We sell motors and drivers to people who build small machines: feeders, conveyors, packaging. Our drivers run off rectified 230 V mains, and customers want a square brushless DC motor to match. I need 400 W from 310 V DC: 1.27 N m at 3000 rpm all day, 3.8 N m in bursts. The driver holds 2 A continuously and 6 A in bursts. It expects eight poles and three Hall signals on 5 V, 120 electrical degrees apart, timed like our 60 and 61 mm series. Turning clockwise as you look at the shaft's end, A is high while W minus U is positive, B goes with U minus V, and C with V minus W.

It must bolt up where that series does: 60 mm square face, four M5 screws on a 50 mm square with their heads behind the face, 50 mm pilot 3 mm high, 14 mm shaft standing out 30 mm with a 25 mm flat, 13 mm across. You have 145 mm behind the face. Only the cable outlets may stand proud of the 60 mm square, by up to 15 mm on one side. Keep it under 2.2 kg with a metre of lead. Belts pull 20 N sideways, 20 mm out from the face, and 10 N along the shaft. It works indoors at IP20, bolted to metal, in air up to 40 °C, and the winding may rise 80 K at full load. All outside metal has to be earthed. Fitters will tug and twist the cables.

We expect to sell 20,000 a year. The contract maker is a small-motor factory. It will pay for dedicated tools, but none with more than one side slide, and it has nobody to set Hall timing motor by motor.

---

**What the driver and the belt ask**

- Power: 1.27 N m × 314 rad/s = 399 W.
- Torque constant: 2 A must make 1.27 N m plus losses, so it has to exceed 0.64 N m/A. The back voltage at 3000 rpm must still leave the 310 V supply room to push current.
- Bearings: their centres are 3.5 and 105.5 mm behind the face. The belt's 20 N acts 23.5 mm ahead of the front one, which carries 20 × 125.5 / 102 = 25 N. The rear one carries 5 N.
- Heat is the hard limit, because only the 60 mm section and its mounting face carry it away.

**Filling a 60 mm square**

| Choice | Taken | Alternative | Why it loses |
|---|---|---|---|
| Outer wall | the lamination stack itself | stack in a 2.5 mm tube | 1.8 mm of yoke is left behind the slots: 0.34 mWb / (1.8 × 79 mm²) = 2.4 T, saturated |
| Winding | one coil on each of 12 teeth | pole-wide coils in 24 slots | each coil spans 13 mm at the bore and crosses its neighbours at both ends: more copper and length |
| Toothed core | 79 mm, N42SH magnets | 85 mm | the body grows to 146 mm, over the limit |
| | | 70 mm, cheaper N33SH magnets | 62 turns must share the same slots: 43 W lost in the hot copper instead of 31 W, and a rise of 79 to 95 K |
| Hall pickup | small magnet ring behind the rear bearing | latches facing the rotor magnets | shorter, but beside end turns near 125 °C; the Hall plug is good for 105 °C |
| End castings | aluminium | zinc | about 0.25 kg heavier: 2.42 kg |

The lengths add up as front bracket 10, stack 89, rear bracket 15 and cap 26: 140 mm.

The section is a cross with 40 mm arms. Its corners are cut back to 30.4 mm from the axis, so an 8.5 mm M5 head clears the body by 0.7 mm and the blend at its foot by 0.1 mm. Four M3 × 105 screws clamp the brackets to the stack. Four shorter ones, in the opposite pinwheel, hold the cap, so it opens without loosening the clamp.

**Turns, flux and copper**

Each tooth carries 50 turns of 0.53 mm wire, four coils in series per phase, in star.

- 58.5 V RMS per 1000 rpm gives 58.5 × √2 / 104.7 × 0.955 = 0.75 N m/A.
- Tooth flux is 0.57 mWb. Over 4.2 × 79 mm that is 1.72 T. N42SH magnets are about 13% stronger than N33SH; as the teeth near saturation, I count on 10% more flux.
- Resistance between leads is about 6.1 Ω. At 1.8 A the copper loses 1.8² × 6.1 = 20 W.
- At 3000 rpm the back voltage peaks at 248 V and resistance takes 11 V. With commutation I estimate 270 V. At 5.4 A both drops triple: 248 + 33 + 33 = 314 V, more than the supply has.

More turns would use up the voltage margin; fewer would need more current.

The rotor has sixteen magnet arcs, 2 mm thick, with a 0.5 mm air gap. They are bonded without a sleeve, which would widen the gap. At 3000 rpm each pulls with 8 N on 330 mm² of epoxy, or 0.024 MPa. Eight low ribs space them.

**Keeping the rotor centred**

Ten toothless sheets at each end of the stack form a step with a 56 mm register, ground true to the stator's bore after welding. The bracket spigots are 55.97 mm.

The 14 mm shaft makes a 15 mm bore the natural front bearing: 6002. Behind it is a 6001, whose 28 mm outside passes through the 33 mm stator bore at assembly. The front outer ring is bonded against a shoulder. The rear one slides, pushed forward by a wave washer with 29 N, or 19 N on the longest stack. Both exceed the 10 N axial load, so the front ring stays on its shoulder. A step 0.4 mm behind the shim stops the washer being crushed.

Peak torque on the shaft's flatted end gives 16 × 3.8 / (π × 0.013³) = 9 MPa. The belt adds 2 MPa of bending. Even tripled for the notch at the flat's end, both are far below the 150 MPa or so that C45 endures in reversed torsion, so the brief's 14 mm is ample.

**Hall timing without setting**

Rotor sheets, shaft, sensor hub and magnet ring each have a flat under the same pole. A spring pin clocks the rear bracket, which carries the board, to the stack. Latches A, B and C stand at 150, 90 and 30 degrees over teeth of V, W and U. That puts each in phase with the voltage between the other two leads, as the driver wants. Latch, holder and board each have 0.1 mm of play, or 0.5 degrees apiece, and the magnet ring can turn nearly 2 degrees on its hub before the glue sets. The rotor magnets can sit 0.6 degrees off between their ribs. At worst these add up to 4.1 degrees of rotation, or 16 electrical degrees.

**Mains voltage inside, earth outside**

Slot liners stand 3 mm out of the core, and a wedge closes each slot mouth and parts its two phases. The shortest way from wire to steel is 3.3 mm round the liners' ends and 2.5 mm round their lips.

Earth enters at a lug on the rear bracket. Bare end sheets and spring pins take it to the welded stack and front bracket; the cap screws take it to the cap. Ribbed washers bite through the paint.

**Two cables, one hood**

The power cable (four 20 AWG cores, 6 mm jacket) enters the rear bracket close to the winding. The Hall cable (five 26 AWG cores, 5 mm) enters the cap. One hood design serves both. A brass ring crimped on each jacket is trapped in a rubber grommet between the hood's ribs, to stop pull and twist there. The power cores have ETFE insulation for 150 °C, because they are laced to the end turns.

**Pieces and processes**

| Pieces | Material | Process | What it asks of the shape |
|---|---|---|---|
| Front and rear brackets, cap | aluminium A380 | die-cast, seats turned, holes drilled, painted | 2.5 mm floors, 2° inside draft; one slide for each cable window, none in front |
| Stator and rotor sheets | M400-50A, 0.5 mm | progressive stamping | half-sheared pegs lock the sheets |
| End sheets | bare DC01, 0.5 mm | stamping, register ground in the stack | grinding stock in the register |
| Slot liners | aramid paper laminate, 0.2 mm | die-cut, creased | 0.3 mm inside bends |
| Insulators, wedges, Hall holder, hoods | PA6-GF30 V0 | injection moulding | two-part moulds |
| Shaft | C45 | turned, milled, ground | undercuts at ground shoulders |
| Sensor hub | brass C360 | turned, milled, tapped | round but for one flat and one cross hole |
| Grommets | EPDM | rubber moulding | bore follows the sloping cable |
| Hall board | FR4 | etched, populated | half ring, fitted round the shaft |

Bearings, magnets, Hall latches, connector, pins, washers and screws are bought.

**Building and opening it**

1. Lock and weld the stack, grind the registers and press in the pins.
2. Fit liners and insulators, wind the coils, push in the wedges from the front, then solder and varnish.
3. Feed the power cable through the rear bracket and seat the bracket.
4. Slide in the balanced rotor with its bearings from the front, add the front bracket and tighten the long screws.
5. Fit the Hall board and sensor hub, plug in the Hall cable and close the cap.
6. Fit crimp rings, grommets and hoods.

**Check against the brief**

| Target | Verdict |
|---|---|
| 400 W, 1.27 N m at 3000 rpm, 310 V, 2 A | to be tested; estimated 1.8 A cold, 1.95 A with hot magnets |
| 3.8 N m within 6 A | to be tested; estimated 5.4 A cold, close to 6 A hot; the buyer must say at what speed, as 3000 rpm would need another winding or more volts |
| Eight poles, Hall timing, no hand setting | layout met by the flats and pin; timing error, up to about 16 electrical degrees, to be tested and set against what the driver allows; the latches run on 5 V, but the driver must have pull-ups for their open-collector outputs |
| Face, pilot and shaft | sizes met: 60 mm face, holes on 50 mm, pilot 49.98 × 3 mm, shaft 13.99 × 30 mm with its flat 25 mm long, 13 across; 8.5 mm M5 heads clear the blend by only 0.1 mm, so there is no room for washers, and 0.25 mm of play in the holes can push a head onto it: the blend must shrink from 0.6 to 0.3 mm |
| 145 mm behind the face | met: 140 mm |
| Outlets 15 mm proud | met: 11 mm, apart from the cables' own bends |
| 2.2 kg | not shown: 2.17 kg includes a guessed 100 g of leads; weigh a motor before release, and lighten cable or castings if it is over |
| 20 N and 10 N on the shaft | met: 25 N from the belt at the front bearing, rated 5.6 kN; preload at least 19 N, against 16 N with the rotor's weight |
| IP20 | met; hoods and grommets cover the cable windows, and the 1 mm gap round the shaft is far under the 12.5 mm limit |
| 80 K rise, 40 °C air | to be tested; the estimate is 64 to 78 K at 1.95 A, with 31 W lost in the hot copper and 14 W in iron and bearings, at 1.43 to 1.73 K per watt |
| Earthed metal | to be tested for continuity on each motor; the shaft is earthed only through its bearings, so measure it turning too, and add a brush if contact breaks |
| Tugged cables | to be tested |
| 20,000 a year, one slide at most | slides met: one each for rear bracket and cap; output not shown until the maker works out cycle times |

The weak spot is heat. The wire carries 6.7 A/mm² RMS, and hot magnets call for still more current. With a 70 mm core, N33SH magnets and 62 turns of 0.475 mm wire, 43 W in the hot copper and 12 W in iron and bearings would heat the winding by 79 to 95 K. The longer core and the stronger, dearer magnets let fewer turns of thicker wire make the same torque, and the hot copper loses 1.95² × 6.1 × 1.34 = 31 W. Hot magnets give 8% less flux, so iron and bearings take 12 × 79 / 70 × (1.10 × 0.92)² = 14 W. At the top of the estimate that leaves only 2 K. The first motors must show that they stay within 80 K and, with their teeth nearer saturation, still make 3.8 N m within 6 A. There is no thermal sensor, so the driver's overload trip must protect the winding. The 2.5 mm insulation path also needs a high-voltage test on each motor.

design.py (build123d, millimetres) builds the pieces and their assembly, and ends with product, the parts list, where each made piece names the folder of its shop programs. Its other words: bodies: what moves as one, the first standing still; joins: how the copies of a body hold; joints: a tree, each at 0 in the pose drawn; flexible: thin and springy; cables: drawn only; order: each copy with the way it comes from, and how far; show: about six seconds of the product at work; in_place: wound, tied or threaded where it sits; yearly: how many are made in a year; spec: the ratings, loads, sizes and flows of such a product; drives: what moves each axis; tools: tool points with their payload. Part 1 of 2:

FILE: design.py
"""Square brushless DC motor, 60 x 60 x 140 mm: 310 V, 400 W, 1.27 N m at 3000 rpm; 12 slots, 8 poles, Hall feedback.

Pieces are drawn in the motor's own frame: z runs along the shaft toward the rear, y points to the cable hoods.
"""
from math import cos, dist, radians, sin, sqrt, tan

from build123d import *


# Body section: a cross with rounded arms, relieved at the corners for the mounting screws
FRAME = 60
ARM = 40
WAIST = 30.4  # axis to the flat at the root of each relief
ARM_R = 3
DRAFT = 0.6  # outside walls of the die castings
CORE_DRAFT = 2  # inside walls
WALL = 2.5
CAST_R = 1  # inside corners
RIB_R = 0.6

# Lengths, from the mounting face to the rear
FLANGE_T = 7
FRONT_L = 10
STACK_L = 89  # stacked to height, within half a sheet
REAR_L = 15
CAP_L = 26
REAR_Z = FRONT_L + STACK_L
CAP_Z = REAR_Z + REAR_L
BODY_L = CAP_Z + CAP_L

FLANGE_R = 5
FLANGE_DRAFT = 1.5
FLANGE_BLEND_R = 0.6  # between its back and the body
MOUNT_PITCH = 50
MOUNT_D = 5.5
PILOT_D = 49.98
PILOT_H = 3
POCKET_R = (18.5, 22.5)  # four arcs cored out of the pilot
RIB_W = 2
RIB_H = 2
SHAFT_HOLE_D = 17

# Two opposite pinwheels of M3 screws: long ones from the front, short ones through the cap
SCREW_ACROSS = 17
SCREW_OUT = 26.2
M3, M2_5 = 3, 2.5
M3_CLEAR = 3.4
RECESS_W = 7.2
RECESS_DEPTH = 4
CAP_RECESS_DEPTH = 3.5
RECESS_R = 2.5
CAP_EDGE_R = 0.8
BODY_SCREW_L = 105
CAP_SCREW_L = 30
RIBBED_WASHER = (5.5, 3.2, 0.45)  # under each head: it locks the screw and bites through the paint for the earth

# Registers and bearing seats
REGISTER_D = 56  # H7; in the stack it is ground after welding, true to the stator's bore
SPIGOT_D = 55.97
SPIGOT_L = 1.6
CAP_REGISTER_L = 2
ROOM_D = 54
LEAD_IN = 0.4
FRONT_BEARING = (15, 32, 9, 20.4)  # 6002-2Z: bore, outside, width, over the inner ring
REAR_BEARING = (12, 28, 8, 17.1)  # 6001-2Z
BALL_D = 4.76
BEARING_EDGE = 0.3
SEAT_FIT = 0.02  # H7: the front outer ring is bonded in and locates the rotor, the rear one slides
JOURNAL_FIT = 0.005  # k5
FRONT_BEARING_Z = -1
REAR_BEARING_Z = 101.5
FRONT_HUB_END = 7
RELIEF_D = 27
RELIEF_DEPTH = 0.5
TAIL_HOLE_D = 13
SHIM = (27.8, 20, 0.5)  # DIN 988, 20 x 28 d12: outside, bore, thickness
SHIM_TRAVEL = 0.4  # to the step in the rear seat, which keeps the wave washer from being crushed
SHIM_Z = REAR_BEARING_Z + REAR_BEARING[2]
SHIM_STEP_Z = SHIM_Z + SHIM[2] + SHIM_TRAVEL
WAVE_POCKET_D = 25.4
WAVE_WASHER = (25, 20, 0.3)
WAVE_FREE = 2.2  # pressed to 1.5 it gives 29 N (19 on the longest stack); with the shim on its step it bears 45 N and 1190 MPa
WAVE_OVERLAP = 0.3
WAVES = 3

# A spring pin at each end of the stack clocks the bracket and bonds the stack to earth
PIN = (2.5, 8, 0.5)  # ISO 8752: across, long, wall
PIN_EDGE = 0.3
CAP_THREAD_L = 9.5  # the rear pin sits in the plain end of one cap screw's hole

# Stator: one coil on each tooth, four coils in series, in star. Between two leads that gives 6.1 ohms, 15 mH and 58.5 V RMS
# per 1000 rpm, so 1.8 A makes 1.27 N m at the shaft, 5.4 A makes 3.8 N m, and 3000 rpm needs about 270 V.
# Copper fills 37% of each slot and carries 6.7 A/mm2 RMS
TURNS = 50
WIRE_D = 0.53
SHEET = 0.5
INTERLOCK = (2, 0.25)  # half-sheared pegs that lock each sheet into the next: across, high
END_SHEETS = 10
CORE_Z = FRONT_L + END_SHEETS * SHEET
CORE_L = STACK_L - 2 * END_SHEETS * SHEET
CORE_SHEETS = round(CORE_L / SHEET)
SLOTS = 12
SLOT_ANGLE = 360 / SLOTS
BORE_D = 33
TOOTH_W = 4.2
SLOT_MOUTH = 2
TIP_R = 17.5  # where the mouth opens into the slot
SHOE_R = 18.2
YOKE_R = 25.7
SLOT_CORNER_R = 0.5
SLOT_FLOOR_R = 14
WINDOW_R = (19, 25.5)  # room for the wire, between the insulator's guards and its wall
COIL_END_R = 25.1
LANE_W = 1.3  # between two coils: the needle's way, and then the wedge's
JOINT_D = 2.6
JOINT_L = 8
JOINT_R = 23.6
SLEEVING_D = 1  # glass-fibre sleeving on every crossover
# From its lead toward the star point, every coil is wound clockwise as seen from the bore
PHASES = {"U": (210, -90), "V": (150, -90), "W": (0, 90)}  # angle of the first coil, and the step to the next
STAR_ANGLE = 270

# Insulation for rectified 230 V mains: from wire to steel it is 3.3 round the liners' ends and 2.5 round their lips
LINER_T = 0.2
LINER_BEND_R = 0.3
LINER_LIP = 0.3  # past the tooth's tip
LINER_PLAY = 0.1  # the impregnating varnish fills it
LINER_OUT = 3  # past each end of the core
LINER_POCKET = 3.1
INSULATOR_D = 55.8
INSULATOR_RIM = 3
INSULATOR_T = 4
INSULATOR_DRAFT = 0.7
BRIDGE_W = TOOTH_W + 2 * (LINER_PLAY + LINER_T)
BRIDGE_R = 0.8
INNER_GUARD = (1.3, 5.8, 6.9)  # thick, wide, high
OUTER_WALL = (1, 9.7)  # thick, high: all round, 2 over the end turns
WEDGE_HEAD_W = 3.3
WEDGE_PLAY = 0.05  # the varnish fills it
WEDGE_OUT = 5.5  # past each end of the core
WEDGE_LEAD = 0.3

# Rotor. Its sheets, the shaft, the sensor hub and the sensor ring all have a flat under the same pole, which sets the Hall timing
POLES = 8
MAGNET_ROWS = 2
MAGNET_ANGLE = 34
MAGNET_T = 2  # at 3000 rpm each pulls with 8 N on 330 mm2 of epoxy
GLUE = 0.05
ROTOR_CORE_D = 27.9
ROTOR_BORE_D = 16
ROTOR_FLAT = 7.4  # from the axis
ROTOR_RIB = (2.4, 0.7)  # wide, high
ROTOR_RIB_R = 0.3
ROTOR_HOLE_D = 2
ROTOR_HOLE_R = 11

# Shaft: 14 h7 x 30 with a flat
SHAFT_OUT = 30
SHAFT_D = 13.99
FLAT_L = 25
FLAT_ACROSS = 13
COLLAR_D = 18
CORE_PRESS = 0.02  # ground; the flat carries the torque, and retaining compound holds a pack whose bore is at its upper limit
SHOULDER_D = 15
NECK_D = 11
TAIL_D = 7.98
TAIL_FLAT = 3.4  # from the axis, for the set screw
TAIL_Z = 121
CENTRE_D = 3
SHAFT_EDGE = 0.3
UNDERCUT = (1, 0.25)  # wide, deep: beside the shoulders of the bearings and the core

# Hall feedback: three latches round an eight-pole ring. Like the phases, A, B and C follow each other by 120 electrical degrees.
# A latch's output is high while a north pole faces it. Turning clockwise as seen on the shaft's end, A is high while the voltage W - U
# is positive, B with U - V and C with V - W: the timing of the 60 and 61 mm series
RING = (20, 14, 4)  # outside, bore, width
RING_FLAT = 6.3  # in its bore, from the axis
HUB_BORE = 8
HUB_D = 16
HUB_L = 9
HUB_EDGE = 0.3
SET_SCREW_L = 4
POST_D = 6
POST_H = 3.4
POST_R = 20.5
POST_ANGLES = (12, 90, 168)
BOARD_Z = CAP_Z + POST_H
BOARD_T = 1.6
BOARD_R = (8, 24.5)
BOARD_CORNER_R = 1
BOARD_HOLE_D = 2.7
BOARD_SCREW_L = 6
HALL_ANGLES = (150, 90, 30)  # A, B, C
HALL_R = 11.6
HALL = (1.5, 4.1, 3)  # flat TO-92 body: thick, wide, high
HALL_PITCH = 1.27
HALL_HOLE_D = 0.75
HOLDER_R = (10.3, 14.2)
HOLDER_SPAN = 156
HOLDER_T = 1.5
HOLDER_WALL = 1.1
PEG_ANGLES = (60, 120)
PEG_D = 1.4
PEG_HOLE_D = 1.6
SOCKET_ANGLE = 129
SOCKET_R = 19
SOCKET = (4.5, 11.9, 6)  # JST PH, five ways: thick, wide, high
SOCKET_PITCH = 2
SOCKET_OFFSET = 0.55  # pin row to the middle of the body
SOCKET_HOLE_D = 0.75
PLUG_TOP = 8

# Earth point inside the rear bracket
EARTH_ANGLE = 315
EARTH_R = 21.6
EARTH_PAD_W = 8
EARTH_Z = CAP_Z - WALL - RIB_H
EARTH_SCREW_L = 5
LOCK_T = 0.4
LUG_T = 0.7
LUG_D = 6
LUG_HOLE_D = 3.2
LUG_BARREL = (3, 4, 8)  # across, start, end

# Cable hoods
HOOD_W = 30.5
HOOD_L = 15.5
HOOD_SETBACK = 0.5  # from the rear end of the casting that it stands on
HOOD_H = 11
EAR_H = 5.5
HUMP_W = (17.4, 9.8)  # at the ears, at the crown
HUMP_R = (2.5, 3.5)
EAR_R = 1
HOOD_EDGE_R = 0.6
HOOD_FRONT_R = 0.4
HOOD_DRAFT = 1
HOOD_SINK = 0.3  # the middle of the back's ellipse lies under the seat, for draft
HOOD_SCREW_PITCH = 23.5
HOOD_SCREW_Z = 9
HOOD_SEAT_D = 5.1
HOOD_SEAT_H = 2.9
HOOD_HOLE_D = 2.9
HOOD_SCREW_L = 8
HOOD_THREAD_L = 9
HOOD_WALL = 1.5
TUNNEL_W = 12
TUNNEL_H = 9.5
TUNNEL_END = (16, 4)  # cored out behind the grommet, to keep the wall even: wide, high
HOOD_RIB_T = 1.2
MOUTH = (8, 9.2)  # opening in the front rib, which clamps the grommet's waist: wide, high
BACK_STOP = (6.6, 5.5)  # opening in the rib behind the grommet
SEAT_W = 9  # the grommet's floor, sunk into the casting
SEAT_Z = (1, 5)  # behind the hood's front
POWER_SEAT_DEPTH = 1.8
HALL_SEAT_DEPTH = 1.2
WINDOW_W = 6.8
WINDOW_END = 13  # behind the hood's front
HOOD_PAD = (5.4, 5.7, 8)  # screw pad inside the cap: wide, thick, long

# Grommets and cables
COLLAR = (11, 10.8, 1.5)  # wide, high, thick
GROMMET_L = 7
SQUEEZE = 0.4  # by the hood
CABLE_GRIP = 0.6  # grommet and crimp ring are so much under their cable
CRIMP_RING = (0.8, 2, 5)  # wall; start and end along the cable, from the hood's front
JACKET_END = 9  # along the cable, from the hood's front
CABLE_H = 5  # over the body, at the hood's front
CABLE_RISE = 30
POWER_D = 6
HALL_CABLE_D = 5
POWER_CORE_D = 1.6  # 20 AWG in ETFE for 150 C and 600 V, as it is laced to the end turns; the jacket is for 125 C
HALL_CORE_D = 1  # 26 AWG
STRIP_L = 18
LEAD_TOP = 135  # the leads are 1000 long and are drawn cut short

UP = (Align.CENTER, Align.CENTER, Align.MIN)
DOWN = (Align.CENTER, Align.CENTER, Align.MAX)


def polar(r, angle):
    return r * cos(radians(angle)), r * sin(radians(angle))


def turned(x, y, angle):
    c, s = polar(1, angle)
    return x * c - y * s, x * s + y * c


def slope(angle):
    return tan(radians(angle))


QUARTERS = (0, 90, 180, 270)
BODY_SCREWS = [turned(SCREW_ACROSS, SCREW_OUT, a) for a in QUARTERS]
CAP_SCREWS = [turned(-SCREW_ACROSS, SCREW_OUT, a) for a in QUARTERS]
*INTERLOCKS, PIN_PLACE = CAP_SCREWS  # in the stack, the corners that the body screws leave free
MOUNT_HOLES = [turned(MOUNT_PITCH / 2, MOUNT_PITCH / 2, a) for a in QUARTERS]
POSTS = [polar(POST_R, a) for a in POST_ANGLES]
EARTH = polar(EARTH_R, EARTH_ANGLE)
HOOD_SCREWS = [(side * HOOD_SCREW_PITCH / 2, HOOD_SCREW_Z) for side in (-1, 1)]


def hood_seat(length):
    """A hood's place on the drafted top of a casting of that length."""
    front = length - HOOD_SETBACK - HOOD_L
    return Location((0, FRAME / 2 - front * slope(DRAFT), front), (DRAFT, 0, 0))


def hood_screw_places(seat, height=0):
    return [seat * Location((x, height, z), (-90, 0, 0)) for x, z in HOOD_SCREWS]


def section_corners(inset=0, waist=WAIST):
    half, arm = FRAME / 2 - inset, ARM / 2 - inset
    root = waist * sqrt(2) - arm
    return [turned(x, y, a) for a in QUARTERS for x, y in ((half, arm), (root, arm), (arm, root), (arm, half))]


def body_section(inset=0, waist=WAIST, radius=ARM_R):
    with BuildSketch(mode=Mode.PRIVATE) as section:
        Polygon(*section_corners(inset, waist), align=None)
        fillet(section.vertices(), radius)
    return section.sketch


def drafted(sketch, z, length, angle=DRAFT):
    """The sketch drawn out from that height along z, narrowing by the draft angle."""
    with BuildPart(mode=Mode.PRIVATE) as prism:
        extrude(Plane.XY.offset(z) * sketch, amount=length, dir=(0, 0, 1))
        walls = [face for face in prism.faces() if abs(face.normal_at().Z) < 0.5]
        draft(walls, Plane((0, 0, z), z_dir=(0, 0, length)), angle)
    return prism.part


def turning(*points, radius=0, rounded=()):
    """A half section (r, z) for a revolve about z; the corners listed in rounded get the radius."""
    with BuildSketch(mode=Mode.PRIVATE) as half:
        Polygon(*points, align=None)
        if rounded:
            fillet([half.vertices().sort_by_distance((*points[i], 0))[0] for i in rounded], radius)
    return Plane.XZ * half.sketch


def sector(inner, outer, span):
    """Part of a ring, centred on +x."""
    with BuildSketch(mode=Mode.PRIVATE) as arc:
        with BuildLine():
            a = CenterArc((0, 0), inner, -span / 2, span)
            b = CenterArc((0, 0), outer, -span / 2, span)
            Line(a @ 0, b @ 0)
            Line(a @ 1, b @ 1)
        make_face()
    return arc.sketch


def arch(width, height, base=0):
    """Round-topped and a little wider at its foot, standing on y = base."""
    lean = width / 2 * slope(HOOD_DRAFT)
    with BuildSketch(mode=Mode.PRIVATE) as shape:
        with BuildLine():
            side = width / 2 + lean
            top = ThreePointArc((width / 2, height - width / 2), (0, height), (-width / 2, height - width / 2))
            Polyline(top @ 1, (-side, base), (side, base), top @ 0)
        make_face()
    return shape.sketch


# Die castings

def cable_window(length, seat_depth, seat_start, reach=1):
    """Under the hood of a casting of that length: a seat that the grommet stands on, and the window behind it. Both are drawn out past the top by reach."""
    top = hood_seat(length)
    with BuildPart(mode=Mode.PRIVATE) as window:
        for width, start, end, depth in ((SEAT_W, seat_start, SEAT_Z[1], seat_depth), (WINDOW_W, SEAT_Z[1], WINDOW_END, 2 * WALL)):
            with BuildSketch(Plane(top * Location((0, -depth, (start + end) / 2), (-90, 0, 0)))):
                RectangleRounded(width, end - start, 0.6)
            extrude(amount=depth + reach, taper=-CORE_DRAFT)
    return window.part


def front_casting(stock=0):
    """The front bracket before its bores; stock lies on the faces that are turned."""
    lean = slope(CORE_DRAFT)
    top = FRONT_L + SPIGOT_L + stock
    hub_r = FRONT_BEARING[1] / 2 + WALL
    with BuildPart() as bracket:
        with BuildSketch(mode=Mode.PRIVATE) as flange:
            RectangleRounded(FRAME, FRAME, FLANGE_R)
        with Locations((0, 0, FLANGE_T)):
            Box(2 * FRAME, 2 * FRAME, FLANGE_T + stock, align=DOWN)
        add(drafted(body_section(), FLANGE_T, FRONT_L - FLANGE_T + stock))
        fillet(bracket.faces().filter_by(Plane.XY).sort_by(Axis.Z)[1].inner_wires()[0].edges(), FLANGE_BLEND_R)
        add(drafted(flange.sketch, FLANGE_T, -FLANGE_T - stock, FLANGE_DRAFT) + drafted(flange.sketch, FLANGE_T, FRONT_L), mode=Mode.INTERSECT)
        for z, way, d, length in ((0, -1, PILOT_D, PILOT_H), (FRONT_L, 1, SPIGOT_D, SPIGOT_L)):
            with BuildSketch(Plane.XY.offset(z)):
                Circle(d / 2 + stock)
            extrude(amount=way * (length + stock), taper=CORE_DRAFT if stock else 0)

        # Room for the end turns, round the bearing hub
        room = turning((0, top), (0, FRONT_HUB_END), (hub_r, FRONT_HUB_END), (hub_r + lean * (FRONT_HUB_END - WALL), WALL),
                       (ROOM_D / 2 - lean * (FRONT_L + SPIGOT_L - WALL), WALL), (ROOM_D / 2 + lean * stock, top), radius=CAST_R, rounded=(3, 4))
        revolve(room, Axis.Z, mode=Mode.SUBTRACT)
        with BuildSketch(Plane.XY.offset(WALL)):
            with PolarLocations((hub_r + ROOM_D / 2) / 2, 8):
                Rectangle(ROOM_D / 2 - hub_r + 1, RIB_W)
        extrude(amount=RIB_H, taper=CORE_DRAFT)
        fillet(bracket.edges(Select.NEW), RIB_R)

        # Cored arcs in the pilot
        with BuildSketch(Plane.XY.offset(-PILOT_H - stock)) as arcs:
            Circle(POCKET_R[1] + lean * stock)
            Circle(POCKET_R[0] - lean * stock, mode=Mode.SUBTRACT)
            Rectangle(FRAME, RIB_W - 2 * lean * stock, mode=Mode.SUBTRACT)
            Rectangle(RIB_W - 2 * lean * stock, FRAME, mode=Mode.SUBTRACT)
            fillet(arcs.vertices(), 1 + lean * stock)
        extrude(amount=PILOT_H + stock, taper=CORE_DRAFT, mode=Mode.SUBTRACT)
        floors = bracket.faces().filter_by(Plane.XY).filter_by_position(Axis.Z, -0.01, 0.01)
        fillet([edge for face in floors if face.bounding_box().diagonal < PILOT_D for edge in face.edges()], RIB_R)

        # Recesses for the heads of the body screws, open to the edge
        with BuildSketch(Plane.XY.offset(-stock)):
            with PolarLocations(0, 4):
                with Locations((SCREW_ACROSS, SCREW_OUT + RECESS_W / 2)):
                    SlotCenterToCenter(RECESS_W, RECESS_W + 2 * lean * stock, rotation=90)
        extrude(amount=RECESS_DEPTH + stock, taper=CORE_DRAFT, mode=Mode.SUBTRACT)
    return bracket.part


def make_front_bracket():
    seat_r = (FRONT_BEARING[1] + SEAT_FIT) / 2
    relief_z = FRONT_BEARING_Z - RELIEF_DEPTH
    with BuildPart() as bracket:
        add(front_casting())
        bore = turning((0, -PILOT_H), (SHAFT_HOLE_D / 2, -PILOT_H), (SHAFT_HOLE_D / 2, relief_z), (RELIEF_D / 2, relief_z),
                       (RELIEF_D / 2, FRONT_BEARING_Z), (seat_r, FRONT_BEARING_Z), (seat_r, FRONT_HUB_END - LEAD_IN),
                       (seat_r + LEAD_IN, FRONT_HUB_END), (0, FRONT_HUB_END))
        revolve(bore, Axis.Z, mode=Mode.SUBTRACT)
        rims = bracket.edges().filter_by(GeomType.CIRCLE).group_by(Axis.Z)
        chamfer([rims[0].sort_by(SortBy.LENGTH)[-1], rims[-1].sort_by(SortBy.LENGTH)[-1]], LEAD_IN)
        with Locations(Plane.XY.offset(FRONT_L)):
            with Locations(*MOUNT_HOLES):
                Hole(MOUNT_D / 2, FRONT_L)
            with Locations(*BODY_SCREWS):
                Hole(M3_CLEAR / 2, FRONT_L)
            with Locations(PIN_PLACE):
                Hole(PIN[0] / 2, FRONT_L)
        with Locations(PIN_PLACE):
            Cylinder(M3_CLEAR / 2, RECESS_DEPTH, align=UP, mode=Mode.SUBTRACT)
    return bracket.part


def rear_room(stock=0):
    """For the end turns and the leads, round the bearing hub."""
    lean, floor, mouth = slope(CORE_DRAFT), REAR_L - WALL, -SPIGOT_L - stock
    hub_r, hub_z = REAR_BEARING[1] / 2 + WALL, REAR_BEARING_Z - REAR_Z
    with BuildPart(mode=Mode.PRIVATE) as room:
        revolve(turning((0, mouth), (0, hub_z), (hub_r, hub_z), (hub_r + lean * (floor - hub_z), floor),
                        (ROOM_D / 2 - lean * (floor + SPIGOT_L), floor), (ROOM_D / 2 + lean * stock, mouth), radius=CAST_R, rounded=(3, 4)), Axis.Z)
    return room.part


def power_window(reach=1):
    """Its seat is open toward the stack, whose end face closes it."""
    return cable_window(REAR_L, POWER_SEAT_DEPTH, SEAT_Z[0] - 1.5, reach)


def rear_casting(stock=0):
    """The rear bracket before its bores; z = 0 is the face that bears on the stack."""
    lean = slope(CORE_DRAFT)
    floor = REAR_L - WALL
    hub_r = REAR_BEARING[1] / 2 + WALL
    with BuildPart() as bracket:
        add(drafted(body_section(), 0, REAR_L + stock))
        if stock:
            add(drafted(body_section(), 0, -stock))
        for z, way in ((0, -1), (REAR_L, 1)):
            with BuildSketch(Plane.XY.offset(z)):
                Circle(SPIGOT_D / 2 + stock)
            extrude(amount=way * (SPIGOT_L + stock), taper=CORE_DRAFT if stock else 0)

        # Dish inside the cap's spigot, with three posts for the Hall board
        dish = turning((0, REAR_L), (ROOM_D / 2 - 1, REAR_L), (ROOM_D / 2 - 1 + lean * POST_H, REAR_L + POST_H), (0, REAR_L + POST_H), radius=0.8, rounded=(1,))
        revolve(dish, Axis.Z, mode=Mode.SUBTRACT)
        with BuildSketch(Plane.XY.offset(REAR_L)):
            with Locations(*POSTS):
                Circle(POST_D / 2)
        extrude(amount=POST_H + stock, taper=CORE_DRAFT)

        # Ribs and the earth pad on the floor of the room
        add(rear_room(stock), mode=Mode.SUBTRACT)
        middle, span = (hub_r + ROOM_D / 2) / 2, ROOM_D / 2 - hub_r + 1
        with BuildSketch(Plane.XY.offset(floor)):
            with PolarLocations(middle, 4, EARTH_ANGLE):
                Rectangle(span, RIB_W)
            with PolarLocations(middle, 1, EARTH_ANGLE):
                Rectangle(span + 1, EARTH_PAD_W)
        extrude(amount=-RIB_H, taper=CORE_DRAFT)
        fillet(bracket.edges(Select.NEW), RIB_R)
        add(power_window(), mode=Mode.SUBTRACT)
    return bracket.part


def make_rear_bracket():
    seat_r = (REAR_BEARING[1] + SEAT_FIT) / 2
    floor, step, hub_z = REAR_L - WALL, SHIM_STEP_Z - REAR_Z, REAR_BEARING_Z - REAR_Z
    with BuildPart() as bracket:
        add(rear_casting())
        bore = turning((0, hub_z), (seat_r + LEAD_IN, hub_z), (seat_r, hub_z + LEAD_IN), (seat_r, step),
                       (WAVE_POCKET_D / 2, step), (WAVE_POCKET_D / 2, floor), (TAIL_HOLE_D / 2, floor), (TAIL_HOLE_D / 2, REAR_L), (0, REAR_L))
        revolve(bore, Axis.Z, mode=Mode.SUBTRACT)
        for z, way in ((-SPIGOT_L, 1), (REAR_L + SPIGOT_L, -1)):
            lead = turning((SPIGOT_D / 2 - 2 * LEAD_IN, z - way * LEAD_IN), (SPIGOT_D / 2 + LEAD_IN, z - way * LEAD_IN), (SPIGOT_D / 2 + LEAD_IN, z + 2 * way * LEAD_IN))
            revolve(lead, Axis.Z, mode=Mode.SUBTRACT)
        with Locations(Plane.XY.offset(REAR_L)):
            with Locations(*BODY_SCREWS, *INTERLOCKS, EARTH):
                Hole(M3 / 2, REAR_L)
            with Locations(PIN_PLACE):
                CounterBoreHole(PIN[0] / 2, M3 / 2, CAP_THREAD_L, REAR_L)
        with Locations(Plane.XY.offset(REAR_L + POST_H)):
            with Locations(*POSTS):
                Hole(M2_5 / 2, POST_H + WALL + 1)
        with Locations(*hood_screw_places(hood_seat(REAR_L))):
            Hole(M2_5 / 2, HOOD_THREAD_L)
    return bracket.part


def cap_end_section():
    """The body section with one corner of each arm taken off for a screw head."""
    clear = RECESS_W / 2 - CAP_L * slope(DRAFT) / 2
    across, out, diagonal = SCREW_ACROSS - clear, SCREW_OUT - clear, WAIST * sqrt(2)
    corners = [((FRAME / 2, across), RECESS_R), ((out, across), clear), ((out, diagonal - out), 1.5),
               ((ARM / 2, diagonal - ARM / 2), ARM_R), ((ARM / 2, FRAME / 2), ARM_R)]
    with BuildSketch(mode=Mode.PRIVATE) as section:
        Polygon(*[turned(*point, a) for a in QUARTERS for point, _ in corners], align=None)
        for point, radius in corners:
            fillet([section.vertices().sort_by_distance((*turned(*point, a), 0))[0] for a in QUARTERS], radius)
    return section.sketch


def cap_room(stock=0):
    """It follows the outside, round the screw bosses and the pads for the hood's screws."""
    lean, floor = slope(CORE_DRAFT), CAP_L - WALL
    with BuildPart(mode=Mode.PRIVATE) as room:
        add(drafted(body_section(WALL - lean * stock, FRAME / 2 - WALL + lean * stock, 2.2), -stock, floor + stock, CORE_DRAFT))
        fillet(room.faces().sort_by(Axis.Z)[-1].edges(), CAST_R)
        for radius, length in ((RECESS_W / 2 + lean * floor, floor + stock), (RECESS_W / 2 + WALL, CAP_RECESS_DEPTH)):
            with Locations(*[(x, y, floor) for x, y in CAP_SCREWS]):
                Cone(radius - lean * length, radius, length, align=DOWN, mode=Mode.SUBTRACT)
        with BuildSketch(mode=Mode.PRIVATE) as pad:
            RectangleRounded(HOOD_PAD[0], 2 * HOOD_PAD[1], 1.5)
        with Locations(*[(x, FRAME / 2) for x, _ in HOOD_SCREWS]):
            add(drafted(pad.sketch, floor, -HOOD_PAD[2], CORE_DRAFT), mode=Mode.SUBTRACT)
    return room.part


def hall_window(reach=1):
    return cable_window(CAP_L, HALL_SEAT_DEPTH, SEAT_Z[0], reach)


def cap_casting(stock=0):
    """The cap before its register and holes; z = 0 is its mouth."""
    with BuildPart() as cap:
        add(drafted(cap_end_section(), 0, CAP_L))
        fillet(cap.faces().sort_by(Axis.Z)[-1].edges(), CAP_EDGE_R)
        add(drafted(body_section(), 0, CAP_L - CAP_RECESS_DEPTH))
        if stock:
            extrude(body_section(), amount=-stock)
        add(cap_room(stock), mode=Mode.SUBTRACT)
        add(hall_window(), mode=Mode.SUBTRACT)
    return cap.part


def make_rear_cap():
    with BuildPart() as cap:
        add(cap_casting())
        register = turning((0, 0), (REGISTER_D / 2 + LEAD_IN, 0), (REGISTER_D / 2, LEAD_IN), (REGISTER_D / 2, CAP_REGISTER_L), (0, CAP_REGISTER_L))
        revolve(register, Axis.Z, mode=Mode.SUBTRACT)
        with Locations(*CAP_SCREWS):
            Hole(M3_CLEAR / 2, CAP_L)
        with Locations(*hood_screw_places(hood_seat(CAP_L))):
            Hole(M2_5 / 2, HOOD_THREAD_L)
    return cap.part


# Stator

def beside_tooth(along, across):
    """A point of the slot that is centred on +x, measured along the next tooth and across from its middle."""
    return turned(along, -across, SLOT_ANGLE / 2)


def slot_corners(play=0):
    """One side of a slot, from its mouth to the middle of its floor."""
    flank, floor = TOOTH_W / 2 + play, YOKE_R - play
    return [(TIP_R + play, SLOT_MOUTH / 2), beside_tooth(SHOE_R + play, flank), beside_tooth(floor, flank), (floor / cos(radians(SLOT_ANGLE / 2)), 0)]


def both_sides(side):
    return [(x, -y) for x, y in side[:-1]] + side[::-1]


def slot_shape(side):
    """A slot from the corners of one side, with its floor rounded."""
    with BuildSketch(mode=Mode.PRIVATE) as slot:
        Polygon(*both_sides(side), align=None)
        *corners, middle = slot.vertices().sort_by(Axis.X)
        fillet(middle, SLOT_FLOOR_R)
        fillet([slot.vertices().sort_by_distance(corner)[0] for corner in corners], SLOT_CORNER_R)
    return slot.sketch


def interlocked(outline, places):
    """A sheet of that outline, with a peg on top and a pit underneath at each place."""
    d, high = INTERLOCK
    with BuildPart(mode=Mode.PRIVATE) as sheet:
        extrude(outline, amount=SHEET, dir=(0, 0, 1))
        with Locations(*places):
            Cylinder(d / 2, SHEET + high, align=UP)
            Cylinder(d / 2, high, align=UP, mode=Mode.SUBTRACT)
    return sheet.part


def make_stator_lamination():
    with BuildSketch() as outline:
        add(body_section())
        Circle(BORE_D / 2, mode=Mode.SUBTRACT)
        with PolarLocations(0, SLOTS, SLOT_ANGLE / 2):
            add(slot_shape([(BORE_D / 2 - 1, SLOT_MOUTH / 2), *slot_corners()]), mode=Mode.SUBTRACT)
        with Locations(*BODY_SCREWS):
            Circle(M3_CLEAR / 2, mode=Mode.SUBTRACT)
    return interlocked(outline.sketch, INTERLOCKS)


def make_end_lamination():
    """Toothless and of bare steel: those at each end of the stack make the step that centres a bracket, and the face that earths the stack."""
    with BuildSketch() as outline:
        add(body_section())
        Circle(REGISTER_D / 2, mode=Mode.SUBTRACT)
        with Locations(*BODY_SCREWS):
            Circle(M3_CLEAR / 2, mode=Mode.SUBTRACT)
        with Locations(PIN_PLACE):
            Circle(PIN[0] / 2, mode=Mode.SUBTRACT)
    return interlocked(outline.sketch, INTERLOCKS)


def liner_corners():
    """The liner's outer face, which lies on the slot's walls."""
    tip, shoe, *rest = slot_corners(LINER_PLAY)
    lip = Vector(tip) + (Vector(tip) - Vector(shoe)).normalized() * LINER_LIP
    return both_sides([(lip.X, lip.Y), shoe, *rest])


LINER_RADII = (*[LINER_BEND_R + LINER_T] * 2, SLOT_FLOOR_R - LINER_PLAY, *[LINER_BEND_R + LINER_T] * 2)  # of its outer face


def make_slot_liner():
    with BuildPart() as liner:
        with BuildSketch():
            with BuildLine():
                FilletPolyline(*liner_corners(), radius=LINER_RADII)
                offset(amount=LINER_T, side=Side.LEFT)
            make_face()
        extrude(amount=CORE_L + 2 * LINER_OUT)
    return liner.part


def coil_build(r):
    """Depth of wire on a tooth's flank at that radius: up to the lane in the middle of the slot."""
    return r * slope(SLOT_ANGLE / 2) - LANE_W / 2 / cos(radians(SLOT_ANGLE / 2)) - BRIDGE_W / 2


def make_slot_wedge():
    """Pushed in after winding. Its head lies on the liner's lips and shuts the slot's mouth; its blade parts the slot's two phases."""
    lip, shoe = (Vector(corner) for corner in liner_corners()[:-3:-1])
    along = (shoe - lip).normalized()
    lip += Vector(along.Y, -along.X) * (LINER_T + WEDGE_PLAY)
    head, blade, under = WEDGE_HEAD_W / 2, LANE_W / 2 - WEDGE_PLAY, WINDOW_R[0] - WEDGE_PLAY
    below_coil = lambda y: (under - y * sin(radians(SLOT_ANGLE / 2))) / cos(radians(SLOT_ANGLE / 2))
    side = [(lip.X, lip.Y), (lip.X + (head - lip.Y) * along.X / along.Y, head), (below_coil(head), head), (below_coil(blade), blade), (COIL_END_R + WEDGE_LEAD, blade)]
    with BuildPart() as wedge:
        with BuildSketch():
            Polygon(*[(x, -y) for x, y in side], *side[::-1], align=None)
        extrude(amount=CORE_L + 2 * WEDGE_OUT)
        chamfer(wedge.faces().sort_by(Axis.Z)[0].edges(), WEDGE_LEAD)
    return wedge.part


def liner_pockets():
    """In the insulator's underside, one over each slot."""
    with BuildPart(mode=Mode.PRIVATE) as pockets:
        with BuildSketch():
            with PolarLocations(0, SLOTS, SLOT_ANGLE / 2):
                add(slot_shape([beside_tooth(BORE_D / 2, TOOTH_W / 2), *slot_corners()[2:]]))
        extrude(amount=LINER_POCKET)
    return pockets.part


def make_insulator():
    """Lies on the teeth at z = 0. The stack's register centres it, and the liners' ends, which it laps over, clock it."""
    inner, outer = WINDOW_R
    thick, high = OUTER_WALL
    lean = slope(INSULATOR_DRAFT)
    with BuildSketch(Plane.YZ.offset(inner - 0.5)) as bridge:
        Rectangle(BRIDGE_W, INSULATOR_T, align=(Align.CENTER, Align.MIN))
        fillet(bridge.vertices().group_by(Axis.Y)[-1], BRIDGE_R)
    with BuildPart() as insulator:
        # Rim, and the wall between the end turns and the bracket
        revolve(turning((outer, 0), (INSULATOR_D / 2, 0), (INSULATOR_D / 2 - lean * INSULATOR_RIM, INSULATOR_RIM), (outer + thick + LEAD_IN, INSULATOR_RIM),
                        (outer + thick, INSULATOR_T), (outer + thick - lean * (high - INSULATOR_T), high), (outer + lean * high, high)), Axis.Z)
        with PolarLocations(0, SLOTS):
            add(extrude(bridge.sketch, amount=outer - inner + 1, mode=Mode.PRIVATE))

        # Guards that keep each coil off the shoe
        with BuildSketch():
            with PolarLocations(inner - INNER_GUARD[0] / 2, SLOTS):
                Rectangle(*INNER_GUARD[:2])
        extrude(amount=INNER_GUARD[2], taper=HOOD_DRAFT)
        add(liner_pockets(), mode=Mode.SUBTRACT)
    return insulator.part


def make_coil():
    """On the tooth along +x; z = 0 is the middle of the stack."""
    # The varnished turns are drawn as one body
    length, corner = CORE_L + 2 * INSULATOR_T, BRIDGE_R
    with BuildPart() as coil:
        for r in (WINDOW_R[0], COIL_END_R):
            with BuildSketch(Plane.YZ.offset(r)):
                RectangleRounded(BRIDGE_W + 2 * coil_build(r), length + 2 * coil_build(r), corner + coil_build(r))
        loft(ruled=True)
        Cylinder(WINDOW_R[1], BODY_L, rotation=(0, 0, 180), mode=Mode.INTERSECT)
        with BuildSketch(Plane.YZ):
            RectangleRounded(BRIDGE_W, length, corner)
        extrude(amount=YOKE_R, mode=Mode.SUBTRACT)
    return coil.part


def coil_top(r):
    """Where the rear end turns lie, at that radius."""
    return CORE_Z + CORE_L + INSULATOR_T + coil_build(r)


def make_winding_joint():
    """A soldered splice in its sleeve, lying along y."""
    with BuildPart() as joint:
        Cylinder(JOINT_D / 2, JOINT_L, rotation=(90, 0, 0))
        fillet(joint.edges().filter_by(GeomType.CIRCLE), 0.4)
    return joint.part


# Rotor

def shaft_steps():
    """Diameter, start and end of each step; z = 0 is the mounting face."""
    collar_z = FRONT_BEARING_Z + FRONT_BEARING[2]
    neck_z = REAR_BEARING_Z + REAR_BEARING[2] + 0.5
    return [(SHAFT_D, -SHAFT_OUT, -PILOT_H), (FRONT_BEARING[0] + JOURNAL_FIT, -PILOT_H, collar_z), (COLLAR_D, collar_z, CORE_Z),
            (ROTOR_BORE_D + CORE_PRESS, CORE_Z, CORE_Z + CORE_L + 1), (SHOULDER_D, CORE_Z + CORE_L + 1, REAR_BEARING_Z),
            (REAR_BEARING[0] + JOURNAL_FIT, REAR_BEARING_Z, neck_z), (NECK_D, neck_z, TAIL_Z), (TAIL_D, TAIL_Z, TAIL_Z + HUB_L)]


def shaft_undercuts():
    """Diameter of the seat and start of each undercut."""
    _, front, _, core, _, rear, _, _ = shaft_steps()
    return [(front[0], front[2] - UNDERCUT[0]), core[:2], rear[:2]]


def shaft_flats():
    """Height over the axis, start and end of each flat: for the load, for the core and for the sensor hub's set screw."""
    output, _, _, core, shoulder, _, _, tail = shaft_steps()
    return [(FLAT_ACROSS - SHAFT_D / 2, output[1], output[1] + FLAT_L), (ROTOR_FLAT, core[1], shoulder[2]), (TAIL_FLAT, tail[1] + RING[2], tail[2])]


def shaft_profile(stock=(0,) * 8):
    """The outline (r, z) from the output end to the tail, with a lead-in on each rising edge; stock is left on each step."""
    steps, points = [(0, 0, 0), *shaft_steps(), (0, 0, 0)], []
    left = [0, *stock, 0]
    for i, (d, start, end) in list(enumerate(steps))[1:-1]:
        r = d / 2 + left[i]
        for z, inward, k in ((start, 1, i - 1), (end, -1, i + 1)):
            rise = (d - steps[k][0]) / 2
            if rise < 0:
                corner = [(r, z)]
            elif rise < 2 * SHAFT_EDGE:  # a low step is all lead-in
                corner = [(d / 2 - rise + left[k], z + inward * left[k]), (r, z + inward * (rise + left[i]))]
            else:
                corner = [(d / 2 - SHAFT_EDGE, z), (r, z + inward * (SHAFT_EDGE + left[i]))]
            points += corner[::inward]
    return [p for p, q in zip(points, points[1:] + [(0, 0)]) if dist(p, q) > 0.001]


def make_shaft():
    front, rear = -SHAFT_OUT, TAIL_Z + HUB_L
    depth = CENTRE_D / 2 / slope(30)
    with BuildPart() as shaft:
        revolve(turning((0, front + depth), (CENTRE_D / 2, front), *shaft_profile(), (CENTRE_D / 2, rear), (0, rear - depth)), Axis.Z)
        for d, z in shaft_undercuts():
            with Locations((0, 0, z)):
                add(ring(COLLAR_D + 1, d - 2 * UNDERCUT[1], UNDERCUT[0]), mode=Mode.SUBTRACT)
        for height, start, end in shaft_flats():
            with Locations((0, height, start)):
                Box(COLLAR_D, COLLAR_D, end - start, align=(Align.CENTER, Align.MIN, Align.MIN), mode=Mode.SUBTRACT)
    return shaft.part


def flatted(d, flat):
    """A circle with one flat, so far over its middle."""
    with BuildSketch(mode=Mode.PRIVATE) as shape:
        Circle(d / 2)
        with Locations((0, flat)):
            Rectangle(d, d, align=(Align.CENTER, Align.MIN), mode=Mode.SUBTRACT)
    return shape.sketch


ROTOR_HOLES = [polar(ROTOR_HOLE_R, a) for a in QUARTERS]
ROTOR_INTERLOCKS = [polar(ROTOR_HOLE_R, a + 360 / POLES) for a in QUARTERS]


def make_rotor_lamination():
    """Eight ribs space the magnets, and the flat in the bore clocks them to the shaft."""
    with BuildSketch() as outline:
        Circle(ROTOR_CORE_D / 2)
        with PolarLocations(ROTOR_CORE_D / 2, POLES, 180 / POLES):
            RectangleRounded(2 * ROTOR_RIB[1], ROTOR_RIB[0], ROTOR_RIB_R)
        add(flatted(ROTOR_BORE_D, ROTOR_FLAT), mode=Mode.SUBTRACT)
        with Locations(*ROTOR_HOLES):
            Circle(ROTOR_HOLE_D / 2, mode=Mode.SUBTRACT)
    return interlocked(outline.sketch, ROTOR_INTERLOCKS)


def make_magnet():
    inner = ROTOR_CORE_D / 2 + GLUE
    with BuildPart() as magnet:
        extrude(sector(inner, inner + MAGNET_T, MAGNET_ANGLE), amount=CORE_L / MAGNET_ROWS)
    return magnet.part


def ring(outside, bore, width, edge=0):
    with BuildPart(mode=Mode.PRIVATE) as piece:
        Cylinder(outside / 2, width, align=UP)
        if edge:
            chamfer(piece.edges().filter_by(GeomType.CIRCLE), edge)
        Cylinder(bore / 2, width, align=UP, mode=Mode.SUBTRACT)
    return piece.part


def inner_ring(bore, outside, width, land):
    with BuildPart() as piece:
        add(ring(land, bore, width))
        chamfer(piece.edges().filter_by(GeomType.CIRCLE).group_by(SortBy.RADIUS)[0], BEARING_EDGE)
        with Locations((0, 0, width / 2)):
            Torus((bore + outside) / 4, BALL_D / 2 + 0.03, mode=Mode.SUBTRACT)
    return piece.part


def outer_ring(bore, outside, width, land):
    # Both shields are part of it, and so is the row of balls, as one ring
    with BuildPart() as piece:
        add(ring(outside, land + 0.6, width, BEARING_EDGE))
        with Locations((0, 0, width / 2)):
            Cylinder((bore + outside - land) / 2, width - 1, mode=Mode.SUBTRACT)
            Torus((bore + outside) / 4, BALL_D / 2)
    return piece.part


def make_front_inner_ring():
    return inner_ring(*FRONT_BEARING)


def make_front_outer_ring():
    return outer_ring(*FRONT_BEARING)


def make_rear_inner_ring():
    return inner_ring(*REAR_BEARING)


def make_rear_outer_ring():
    return outer_ring(*REAR_BEARING)


def make_shim():
    return ring(*SHIM)


def make_wave_washer():
    # Drawn only a little higher than its gap; it is WAVE_FREE high when free
    outside, bore, thick = WAVE_WASHER
    rise = CAP_Z - WALL - SHIM_Z - SHIM[2] + WAVE_OVERLAP - thick
    rims = [Edge.make_spline([(*polar(d / 2, a), rise * (1 - cos(radians(WAVES * a))) / 2) for a in range(0, 360, 15)], periodic=True) for d in (bore, outside)]
    with BuildPart() as washer:
        add(Solid.extrude(Face.make_surface_from_curves(*rims), (0, 0, thick)))
    return washer.part


# Hall feedback

def make_sensor_hub():
    """Its set screw bears on the shaft's flat, and its own flat clocks the ring."""
    seat = RING[1] / 2 - GLUE
    with BuildPart() as hub:
        revolve(turning((HUB_BORE / 2, 0), (seat, 0), (seat, RING[2]), (HUB_D / 2, RING[2]), (HUB_D / 2, HUB_L), (HUB_BORE / 2, HUB_L)), Axis.Z)
        rims = hub.edges().filter_by(GeomType.CIRCLE).group_by(Axis.Z)
        chamfer(rims[0] + rims[-1], HUB_EDGE)
        with Locations((0, RING_FLAT - GLUE, 0)):
            Box(HUB_D, HUB_D, RING[2], align=(Align.CENTER, Align.MIN, Align.MIN), mode=Mode.SUBTRACT)
        with Locations(Location((0, 0, (RING[2] + HUB_L) / 2), (-90, 0, 0))):
            Cylinder(M3 / 2, HUB_D, align=UP, mode=Mode.SUBTRACT)
    return hub.part


def make_sensor_ring():
    """The middle of a north pole lies over its flat, as on the rotor."""
    outside, bore, width = RING
    with BuildPart() as magnet:
        Cylinder(outside / 2, width, align=UP)
        chamfer(magnet.edges().filter_by(GeomType.CIRCLE), 0.2)
        extrude(flatted(bore, RING_FLAT), amount=width, mode=Mode.SUBTRACT)
    return magnet.part


HALL_PINS = [turned(HALL_R, k * HALL_PITCH, a) for a in HALL_ANGLES for k in (1, 0, -1)]  # +5 V, ground, output
SOCKET_PINS = [turned(SOCKET_R, (2 - k) * SOCKET_PITCH, SOCKET_ANGLE) for k in range(5)]  # +5 V, ground, A, B, C
PEGS = [polar(sum(HOLDER_R) / 2, a) for a in PEG_ANGLES]


def make_hall_board():
    with BuildPart() as board:
        with BuildSketch() as outline:
            add(sector(*BOARD_R, 180), rotation=90)
            fillet(outline.vertices(), BOARD_CORNER_R)
        extrude(amount=BOARD_T)
        for places, d in ((POSTS, BOARD_HOLE_D), (PEGS, PEG_HOLE_D), (HALL_PINS, HALL_HOLE_D), (SOCKET_PINS, SOCKET_HOLE_D)):
            with Locations(*places):
                Hole(d / 2, BOARD_T)
    return board.part


def make_hall_holder():
    """Stands on the board at z = 0 and sets the three sensors' pitch and their gap to the ring."""
    thick, wide, high = HALL
    places = [Rot(0, 0, a) for a in HALL_ANGLES]
    with BuildPart() as holder:
        with BuildSketch() as base:
            add(sector(*HOLDER_R, HOLDER_SPAN), rotation=90)
            fillet(base.vertices(), 1)
            with Locations(*places), Locations((HALL_R, 0)):
                SlotOverall(2 * HALL_PITCH + 1.2, 1, rotation=90, mode=Mode.SUBTRACT)
        extrude(amount=HOLDER_T)
        with BuildSketch(Plane.XY.offset(HOLDER_T)):
            with Locations(*places), Locations((HALL_R - thick / 2, 0)):
                Rectangle(thick + HOLDER_WALL, wide + 2 * HOLDER_WALL, align=(Align.MIN, Align.CENTER))
                Rectangle(thick, wide + 0.2, align=(Align.MIN, Align.CENTER), mode=Mode.SUBTRACT)
        extrude(amount=high - 0.5)
        with Locations(*PEGS):
            Cylinder(PEG_D / 2, BOARD_T, align=DOWN)
        chamfer(holder.edges().group_by(Axis.Z)[0], 0.3)
    return holder.part


def make_hall_sensor():
    """Its sensing face looks along -x; z = 0 is the foot of its body."""
    with BuildPart() as sensor:
        Box(*HALL, align=UP)
        chamfer(sensor.edges().filter_by(Axis.Z).group_by(Axis.X)[0], 0.6)
        with GridLocations(0, HALL_PITCH, 1, 3):
            Box(0.4, 0.4, HOLDER_T + BOARD_T + 1, align=DOWN)
    return sensor.part


def make_hall_socket():
    thick, wide, high = SOCKET
    with BuildPart() as socket:
        with Locations((SOCKET_OFFSET, 0, 0)):
            Box(thick, wide, high, align=UP)
        with Locations((SOCKET_OFFSET, 0, 1.5)):
            Box(thick - 1, wide - 1, high, align=UP, mode=Mode.SUBTRACT)
        with Locations((SOCKET_OFFSET - thick / 2, 0, 1.5)):
            Box(2, 7, high, align=UP, mode=Mode.SUBTRACT)  # key
        with GridLocations(0, SOCKET_PITCH, 1, 5):
            Box(0.5, 0.5, 3.4, align=DOWN)
    return socket.part


def make_hall_plug():
    thick, wide, high = SOCKET
    with BuildPart() as plug:
        with Locations((SOCKET_OFFSET, 0, 1.5)):
            Box(thick - 1, wide - 1, high - 1.5, align=UP)
        with Locations((SOCKET_OFFSET - thick / 2 + 0.5, 0, 1.5)):
            Box(1, 6.8, high - 1.5, align=UP)  # key
        with Locations((SOCKET_OFFSET, 0, high)):
            Box(thick, wide, PLUG_TOP - high, align=UP)
    return plug.part


# Cable outlets; y = 0 is the top of the body, z = 0 the hood's front

def hood_back(wall=0):
    """The hood from the side, a quarter of an ellipse; it is extruded across the hood's width."""
    with BuildSketch(mode=Mode.PRIVATE) as side:
        with Locations((0, -HOOD_SINK)):
            Ellipse(HOOD_L - wall, HOOD_H + HOOD_SINK - wall)
    return Plane.ZY.offset(-HOOD_W) * side.sketch


def hood_ribs():
    """Across the tunnel, in front of and behind the grommet; each has an arch for the cable."""
    with BuildPart(mode=Mode.PRIVATE) as ribs:
        for start, end, opening in ((-1, HOOD_RIB_T, MOUTH), (GROMMET_L, GROMMET_L + HOOD_RIB_T, BACK_STOP)):
            with BuildSketch(Plane.XZ):
                with Locations((0, (start + end) / 2)):
                    Rectangle(HOOD_W, end - start)
            extrude(amount=-HOOD_H, taper=-HOOD_DRAFT)
            extrude(Plane.XY.offset(start - 1) * arch(*opening), amount=end - start + 2, dir=(0, 0, 1), mode=Mode.SUBTRACT)
    return ribs.part


def hood_tunnel():
    with BuildPart(mode=Mode.PRIVATE) as tunnel:
        extrude(arch(TUNNEL_W, TUNNEL_H), amount=HOOD_L)
        with BuildSketch(Plane.XZ):
            with Locations((0, GROMMET_L + HOOD_RIB_T / 2)):
                Rectangle(TUNNEL_END[0], HOOD_L, align=(Align.CENTER, Align.MIN))
        extrude(amount=-TUNNEL_END[1], taper=HOOD_DRAFT)
        extrude(hood_back(HOOD_WALL), amount=2 * HOOD_W, mode=Mode.INTERSECT)
        add(hood_ribs(), mode=Mode.SUBTRACT)
    return tunnel.part


def hood_pockets():
    """Cored from below, in front of each screw."""
    x0, x1 = TUNNEL_W / 2 + HOOD_WALL, HOOD_W / 2 - HOOD_WALL
    end = HOOD_SCREW_Z - HOOD_SEAT_D / 2 - 1.2
    with BuildPart(mode=Mode.PRIVATE) as pockets:
        with BuildSketch(Plane.XZ):
            with Locations((x0, HOOD_WALL)):
                RectangleRounded(x1 - x0, end - HOOD_WALL, 0.6, align=(Align.MIN, Align.MIN))
        extrude(amount=HOOD_WALL - EAR_H, taper=HOOD_DRAFT)
        fillet(pockets.faces().sort_by(Axis.Y)[-1].edges(), 0.4)
        mirror(about=Plane.YZ)
    return pockets.part


def make_hood():
    ear = HOOD_W / 2 - EAR_H * slope(HOOD_DRAFT)
    side = [(HOOD_W / 2, 0), (ear, EAR_H), (HUMP_W[0] / 2, EAR_H), (HUMP_W[1] / 2, HOOD_H + HOOD_SINK)]
    with BuildPart() as hood:
        with BuildSketch(Plane.XY.offset(-1)) as front:
            Polygon(*side, *[(-x, y) for x, y in side[::-1]], align=None)
            for (x, y), radius in zip(side[1:], (EAR_R, *HUMP_R)):
                fillet([front.vertices().sort_by_distance((way * x, y, 0))[0] for way in (-1, 1)], radius)
        extrude(amount=HOOD_L + 2)
        extrude(hood_back(), amount=2 * HOOD_W, mode=Mode.INTERSECT)
        back = hood.faces().filter_by(GeomType.EXTRUSION)[0]
        fillet([e for e in back.edges() if e.center().Y > 1 and e.center().Z > 0], HOOD_EDGE_R)
        split(bisect_by=Plane.XY.rotated((HOOD_DRAFT, 0, 0)))
        fillet([e for e in hood.faces().sort_by(Axis.Z)[0].edges() if e.center().Y > 1], HOOD_FRONT_R)
        add(hood_tunnel(), mode=Mode.SUBTRACT)
        add(hood_pockets(), mode=Mode.SUBTRACT)
        with Locations(*hood_screw_places(Location(), HOOD_SEAT_H)):
            Cylinder(HOOD_HOLE_D / 2, HOOD_SEAT_H, align=DOWN, mode=Mode.SUBTRACT)
            Cone(HOOD_SEAT_D / 2, HOOD_SEAT_D / 2 + HOOD_H * slope(HOOD_DRAFT), HOOD_H, align=UP, mode=Mode.SUBTRACT)
    return hood.part


CABLE_AXIS = Location((0, CABLE_H, 0), (CABLE_RISE, 0, 0))  # its +z runs along the cable, into the motor


def crimp_hexagon(across):
    """The crimp ring's length of a hexagonal bar, along the cable."""
    _, start, end = CRIMP_RING
    with BuildPart(mode=Mode.PRIVATE) as bar:
        with BuildSketch(Plane.XY.offset(start)):
            RegularPolygon(across / 2, 6, major_radius=False)
        extrude(amount=end - start)
    return bar.part


def crimp_ring(cable_d):
    """Crimped into the jacket. Shut in the grommet, it takes pull, push and twist off the cores."""
    with BuildPart() as piece:
        add(crimp_hexagon(cable_d - CABLE_GRIP + 2 * CRIMP_RING[0]))
        add(crimp_hexagon(cable_d - CABLE_GRIP), mode=Mode.SUBTRACT)
    return piece.part

def make_power_crimp_ring():
    return crimp_ring(POWER_D)


def make_hall_crimp_ring():
    return crimp_ring(HALL_CABLE_D)


def grommet_bore(cable_d):
    """The cable's way, with the pocket for its crimp ring."""
    with BuildPart(mode=Mode.PRIVATE) as bore:
        with Locations(CABLE_AXIS):
            Cylinder((cable_d - CABLE_GRIP) / 2, 5 * HOOD_L)
            add(crimp_hexagon(cable_d - CABLE_GRIP + 2 * CRIMP_RING[0]))
    return bore.part


def grommet(cable_d, seat_depth):
    """Its body is shut in between the hood's two ribs and its foot stands in the casting's seat, so the hood squeezes it against a floor."""
    with BuildPart() as piece:
        extrude(Plane.XY.offset(HOOD_RIB_T) * arch(TUNNEL_W, TUNNEL_H + SQUEEZE), amount=GROMMET_L - HOOD_RIB_T)
        extrude(hood_back(HOOD_WALL - SQUEEZE), amount=2 * HOOD_W, mode=Mode.INTERSECT)
        extrude(arch(MOUTH[0] + SQUEEZE, MOUTH[1] + SQUEEZE), amount=HOOD_RIB_T)
        extrude(arch(*COLLAR[:2]), amount=-COLLAR[2])
        fillet([e for e in piece.edges() if e.center().Y > 1 and e.center().Z < -COLLAR[2] + 0.1], 0.5)
        with BuildSketch(Plane.XZ):
            with Locations((0, HOOD_RIB_T)):
                RectangleRounded(SEAT_W, SEAT_Z[1] - HOOD_RIB_T, 0.6, align=(Align.CENTER, Align.MIN))
        extrude(amount=seat_depth)
        add(grommet_bore(cable_d), mode=Mode.SUBTRACT)
    return piece.part


def make_power_grommet():
    return grommet(POWER_D, POWER_SEAT_DEPTH)


def make_hall_grommet():
    return grommet(HALL_CABLE_D, HALL_SEAT_DEPTH)


# Fasteners

def socket_screw(d, length):
    head, key = {M2_5: (4.5, 2), M3: (5.5, 2.5)}[d]  # ISO 4762
    with BuildPart() as screw:
        Cylinder(head / 2, d, align=UP)
        Cylinder(d / 2, length, align=DOWN)
        rims = screw.edges().filter_by(GeomType.CIRCLE).sort_by(Axis.Z)
        chamfer([rims[0], rims[-1]], d / 10)
        with BuildSketch(Plane.XY.offset(d)):
            RegularPolygon(key / 2, 6, major_radius=False)
        extrude(amount=-0.55 * d, mode=Mode.SUBTRACT)
    return screw.part


def pan_screw(d, length):
    head, high = {M2_5: (5, 2.1), M3: (5.6, 2.4)}[d]  # ISO 7045
    with BuildPart() as screw:
        Cylinder(head / 2, high, align=UP)
        fillet(screw.edges().sort_by(Axis.Z)[-1], high / 2)
        Cylinder(d / 2, length, align=DOWN)
        chamfer(screw.edges().sort_by(Axis.Z)[0], d / 10)
        with BuildSketch(Plane.XY.offset(high)):
            Rectangle(d, d / 5)
            Rectangle(d / 5, d)
        extrude(amount=-high / 2, mode=Mode.SUBTRACT)
    return screw.part


def make_body_screw():
    return socket_screw(M3, BODY_SCREW_L)


def make_cap_screw():
    return socket_screw(M3, CAP_SCREW_L)


def make_hood_screw():
    return socket_screw(M2_5, HOOD_SCREW_L)


def make_board_screw():
    return pan_screw(M2_5, BOARD_SCREW_L)


def make_earth_screw():
    return pan_screw(M3, EARTH_SCREW_L)


def make_set_screw():
    with BuildPart() as screw:
        Cylinder(M3 / 2, SET_SCREW_L, align=DOWN)  # ISO 4026
        chamfer(screw.edges().sort_by(Axis.Z)[0], 0.35)
        with BuildSketch():
            RegularPolygon(1.5 / 2, 6, major_radius=False)
        extrude(amount=-1.2, mode=Mode.SUBTRACT)
    return screw.part


def make_spring_pin():
    # Drawn as fitted, with its slit closed
    d, length, wall = PIN
    return ring(d, d - 2 * wall, length, PIN_EDGE)


def make_ribbed_washer():
    # Drawn flat, as tightened, and without its fine ribs
    return ring(*RIBBED_WASHER)


def make_toothed_washer():
    with BuildPart() as washer:
        with BuildSketch():
            Circle(LUG_D / 2)
            Circle(LUG_HOLE_D / 2, mode=Mode.SUBTRACT)
            with PolarLocations(LUG_D / 2, 9):
                Rectangle(1.4, 0.6, mode=Mode.SUBTRACT)
        extrude(amount=LOCK_T)
    return washer.part


def make_earth_lug():
    """Its barrel points along -y."""
    across, start, end = LUG_BARREL
    with BuildPart() as lug:
        with BuildSketch():
            Circle(LUG_D / 2)
            Rectangle(across - 1, start + 1, align=(Align.CENTER, Align.MAX))
            Circle(LUG_HOLE_D / 2, mode=Mode.SUBTRACT)
        extrude(amount=LUG_T)
        with BuildSketch(Plane.XZ.offset(start)):
            with Locations((0, across / 2 + 0.1)):
                Circle(across / 2)
                Circle(POWER_CORE_D / 2, mode=Mode.SUBTRACT)
        extrude(amount=end - start)
    return lug.part



MOTOR = Location((0, 0, FRAME / 2), (90, 0, 0))
FLIP = Rot(0, 180, 0)


def at(z, angle=0, x=0, y=0):
    return MOTOR * Location((x, y, z), (0, 0, angle))


POWER_HOOD = at(REAR_Z) * hood_seat(REAR_L)
HALL_HOOD = at(CAP_Z) * hood_seat(CAP_L)
BOARD_TOP = BOARD_Z + BOARD_T
JOINT_Z = coil_top(JOINT_R) + JOINT_D / 2 - 0.1
JOINT_ANGLES = [first for first, _ in PHASES.values()] + [STAR_ANGLE]
EARTH_PLACE = at(EARTH_Z, EARTH_ANGLE + 12, *EARTH) * Rot(180, 0, 0)
SOCKET_PLACE = at(BOARD_TOP, SOCKET_ANGLE + 180, *polar(SOCKET_R, SOCKET_ANGLE))
BODY_SEATS = [at(RECESS_DEPTH, 0, x, y) * FLIP for x, y in BODY_SCREWS]
CAP_SEATS = [at(BODY_L - CAP_RECESS_DEPTH, 0, x, y) for x, y in CAP_SCREWS]
ON_WASHER = Pos(0, 0, RIBBED_WASHER[2])
END_SHEET_Z = [start + k * SHEET for start in (FRONT_L, CORE_Z + CORE_L) for k in range(END_SHEETS)]


# Cable ways, as lists of (point, direction) in the motor's frame

def bent(corners, radius):
    """A way along straight lines, rounded at each corner."""
    corners = [Vector(c) for c in corners]
    way = [(corners[0], (corners[1] - corners[0]).normalized())]
    for a, b, c in zip(corners, corners[1:], corners[2:]):
        into, out = (b - a).normalized(), (c - b).normalized()
        turn = into.get_angle(out)
        lead, bulge = radius * slope(turn / 2), radius / cos(radians(turn / 2)) - radius
        way += [(b - into * lead, into), (b + (out - into).normalized() * bulge, (into + out).normalized()), (b + out * lead, out)]
    way.append((corners[-1], (corners[-1] - corners[-2]).normalized()))
    return [way[0]] + [step for before, step in zip(way, way[1:]) if (step[0] - before[0]).length > 0.3]


def circling(sense, *stations):
    """A way round the shaft through stations (radius, angle, z), level at each of them."""
    return [(Vector(*polar(r, a), z), Vector(*polar(sense, a + 90), 0)) for r, a, z in stations]


def cable(d, finish, way):
    """Into the product's frame."""
    turn = Location((0, 0, 0), MOTOR.orientation)
    listed = lambda v: [round(c, 3) for c in v]
    return {"d": d, "finish": finish, "through": [["frame", listed((MOTOR * Pos(p)).position), listed((turn * Pos(n)).position)] for p, n in way]}
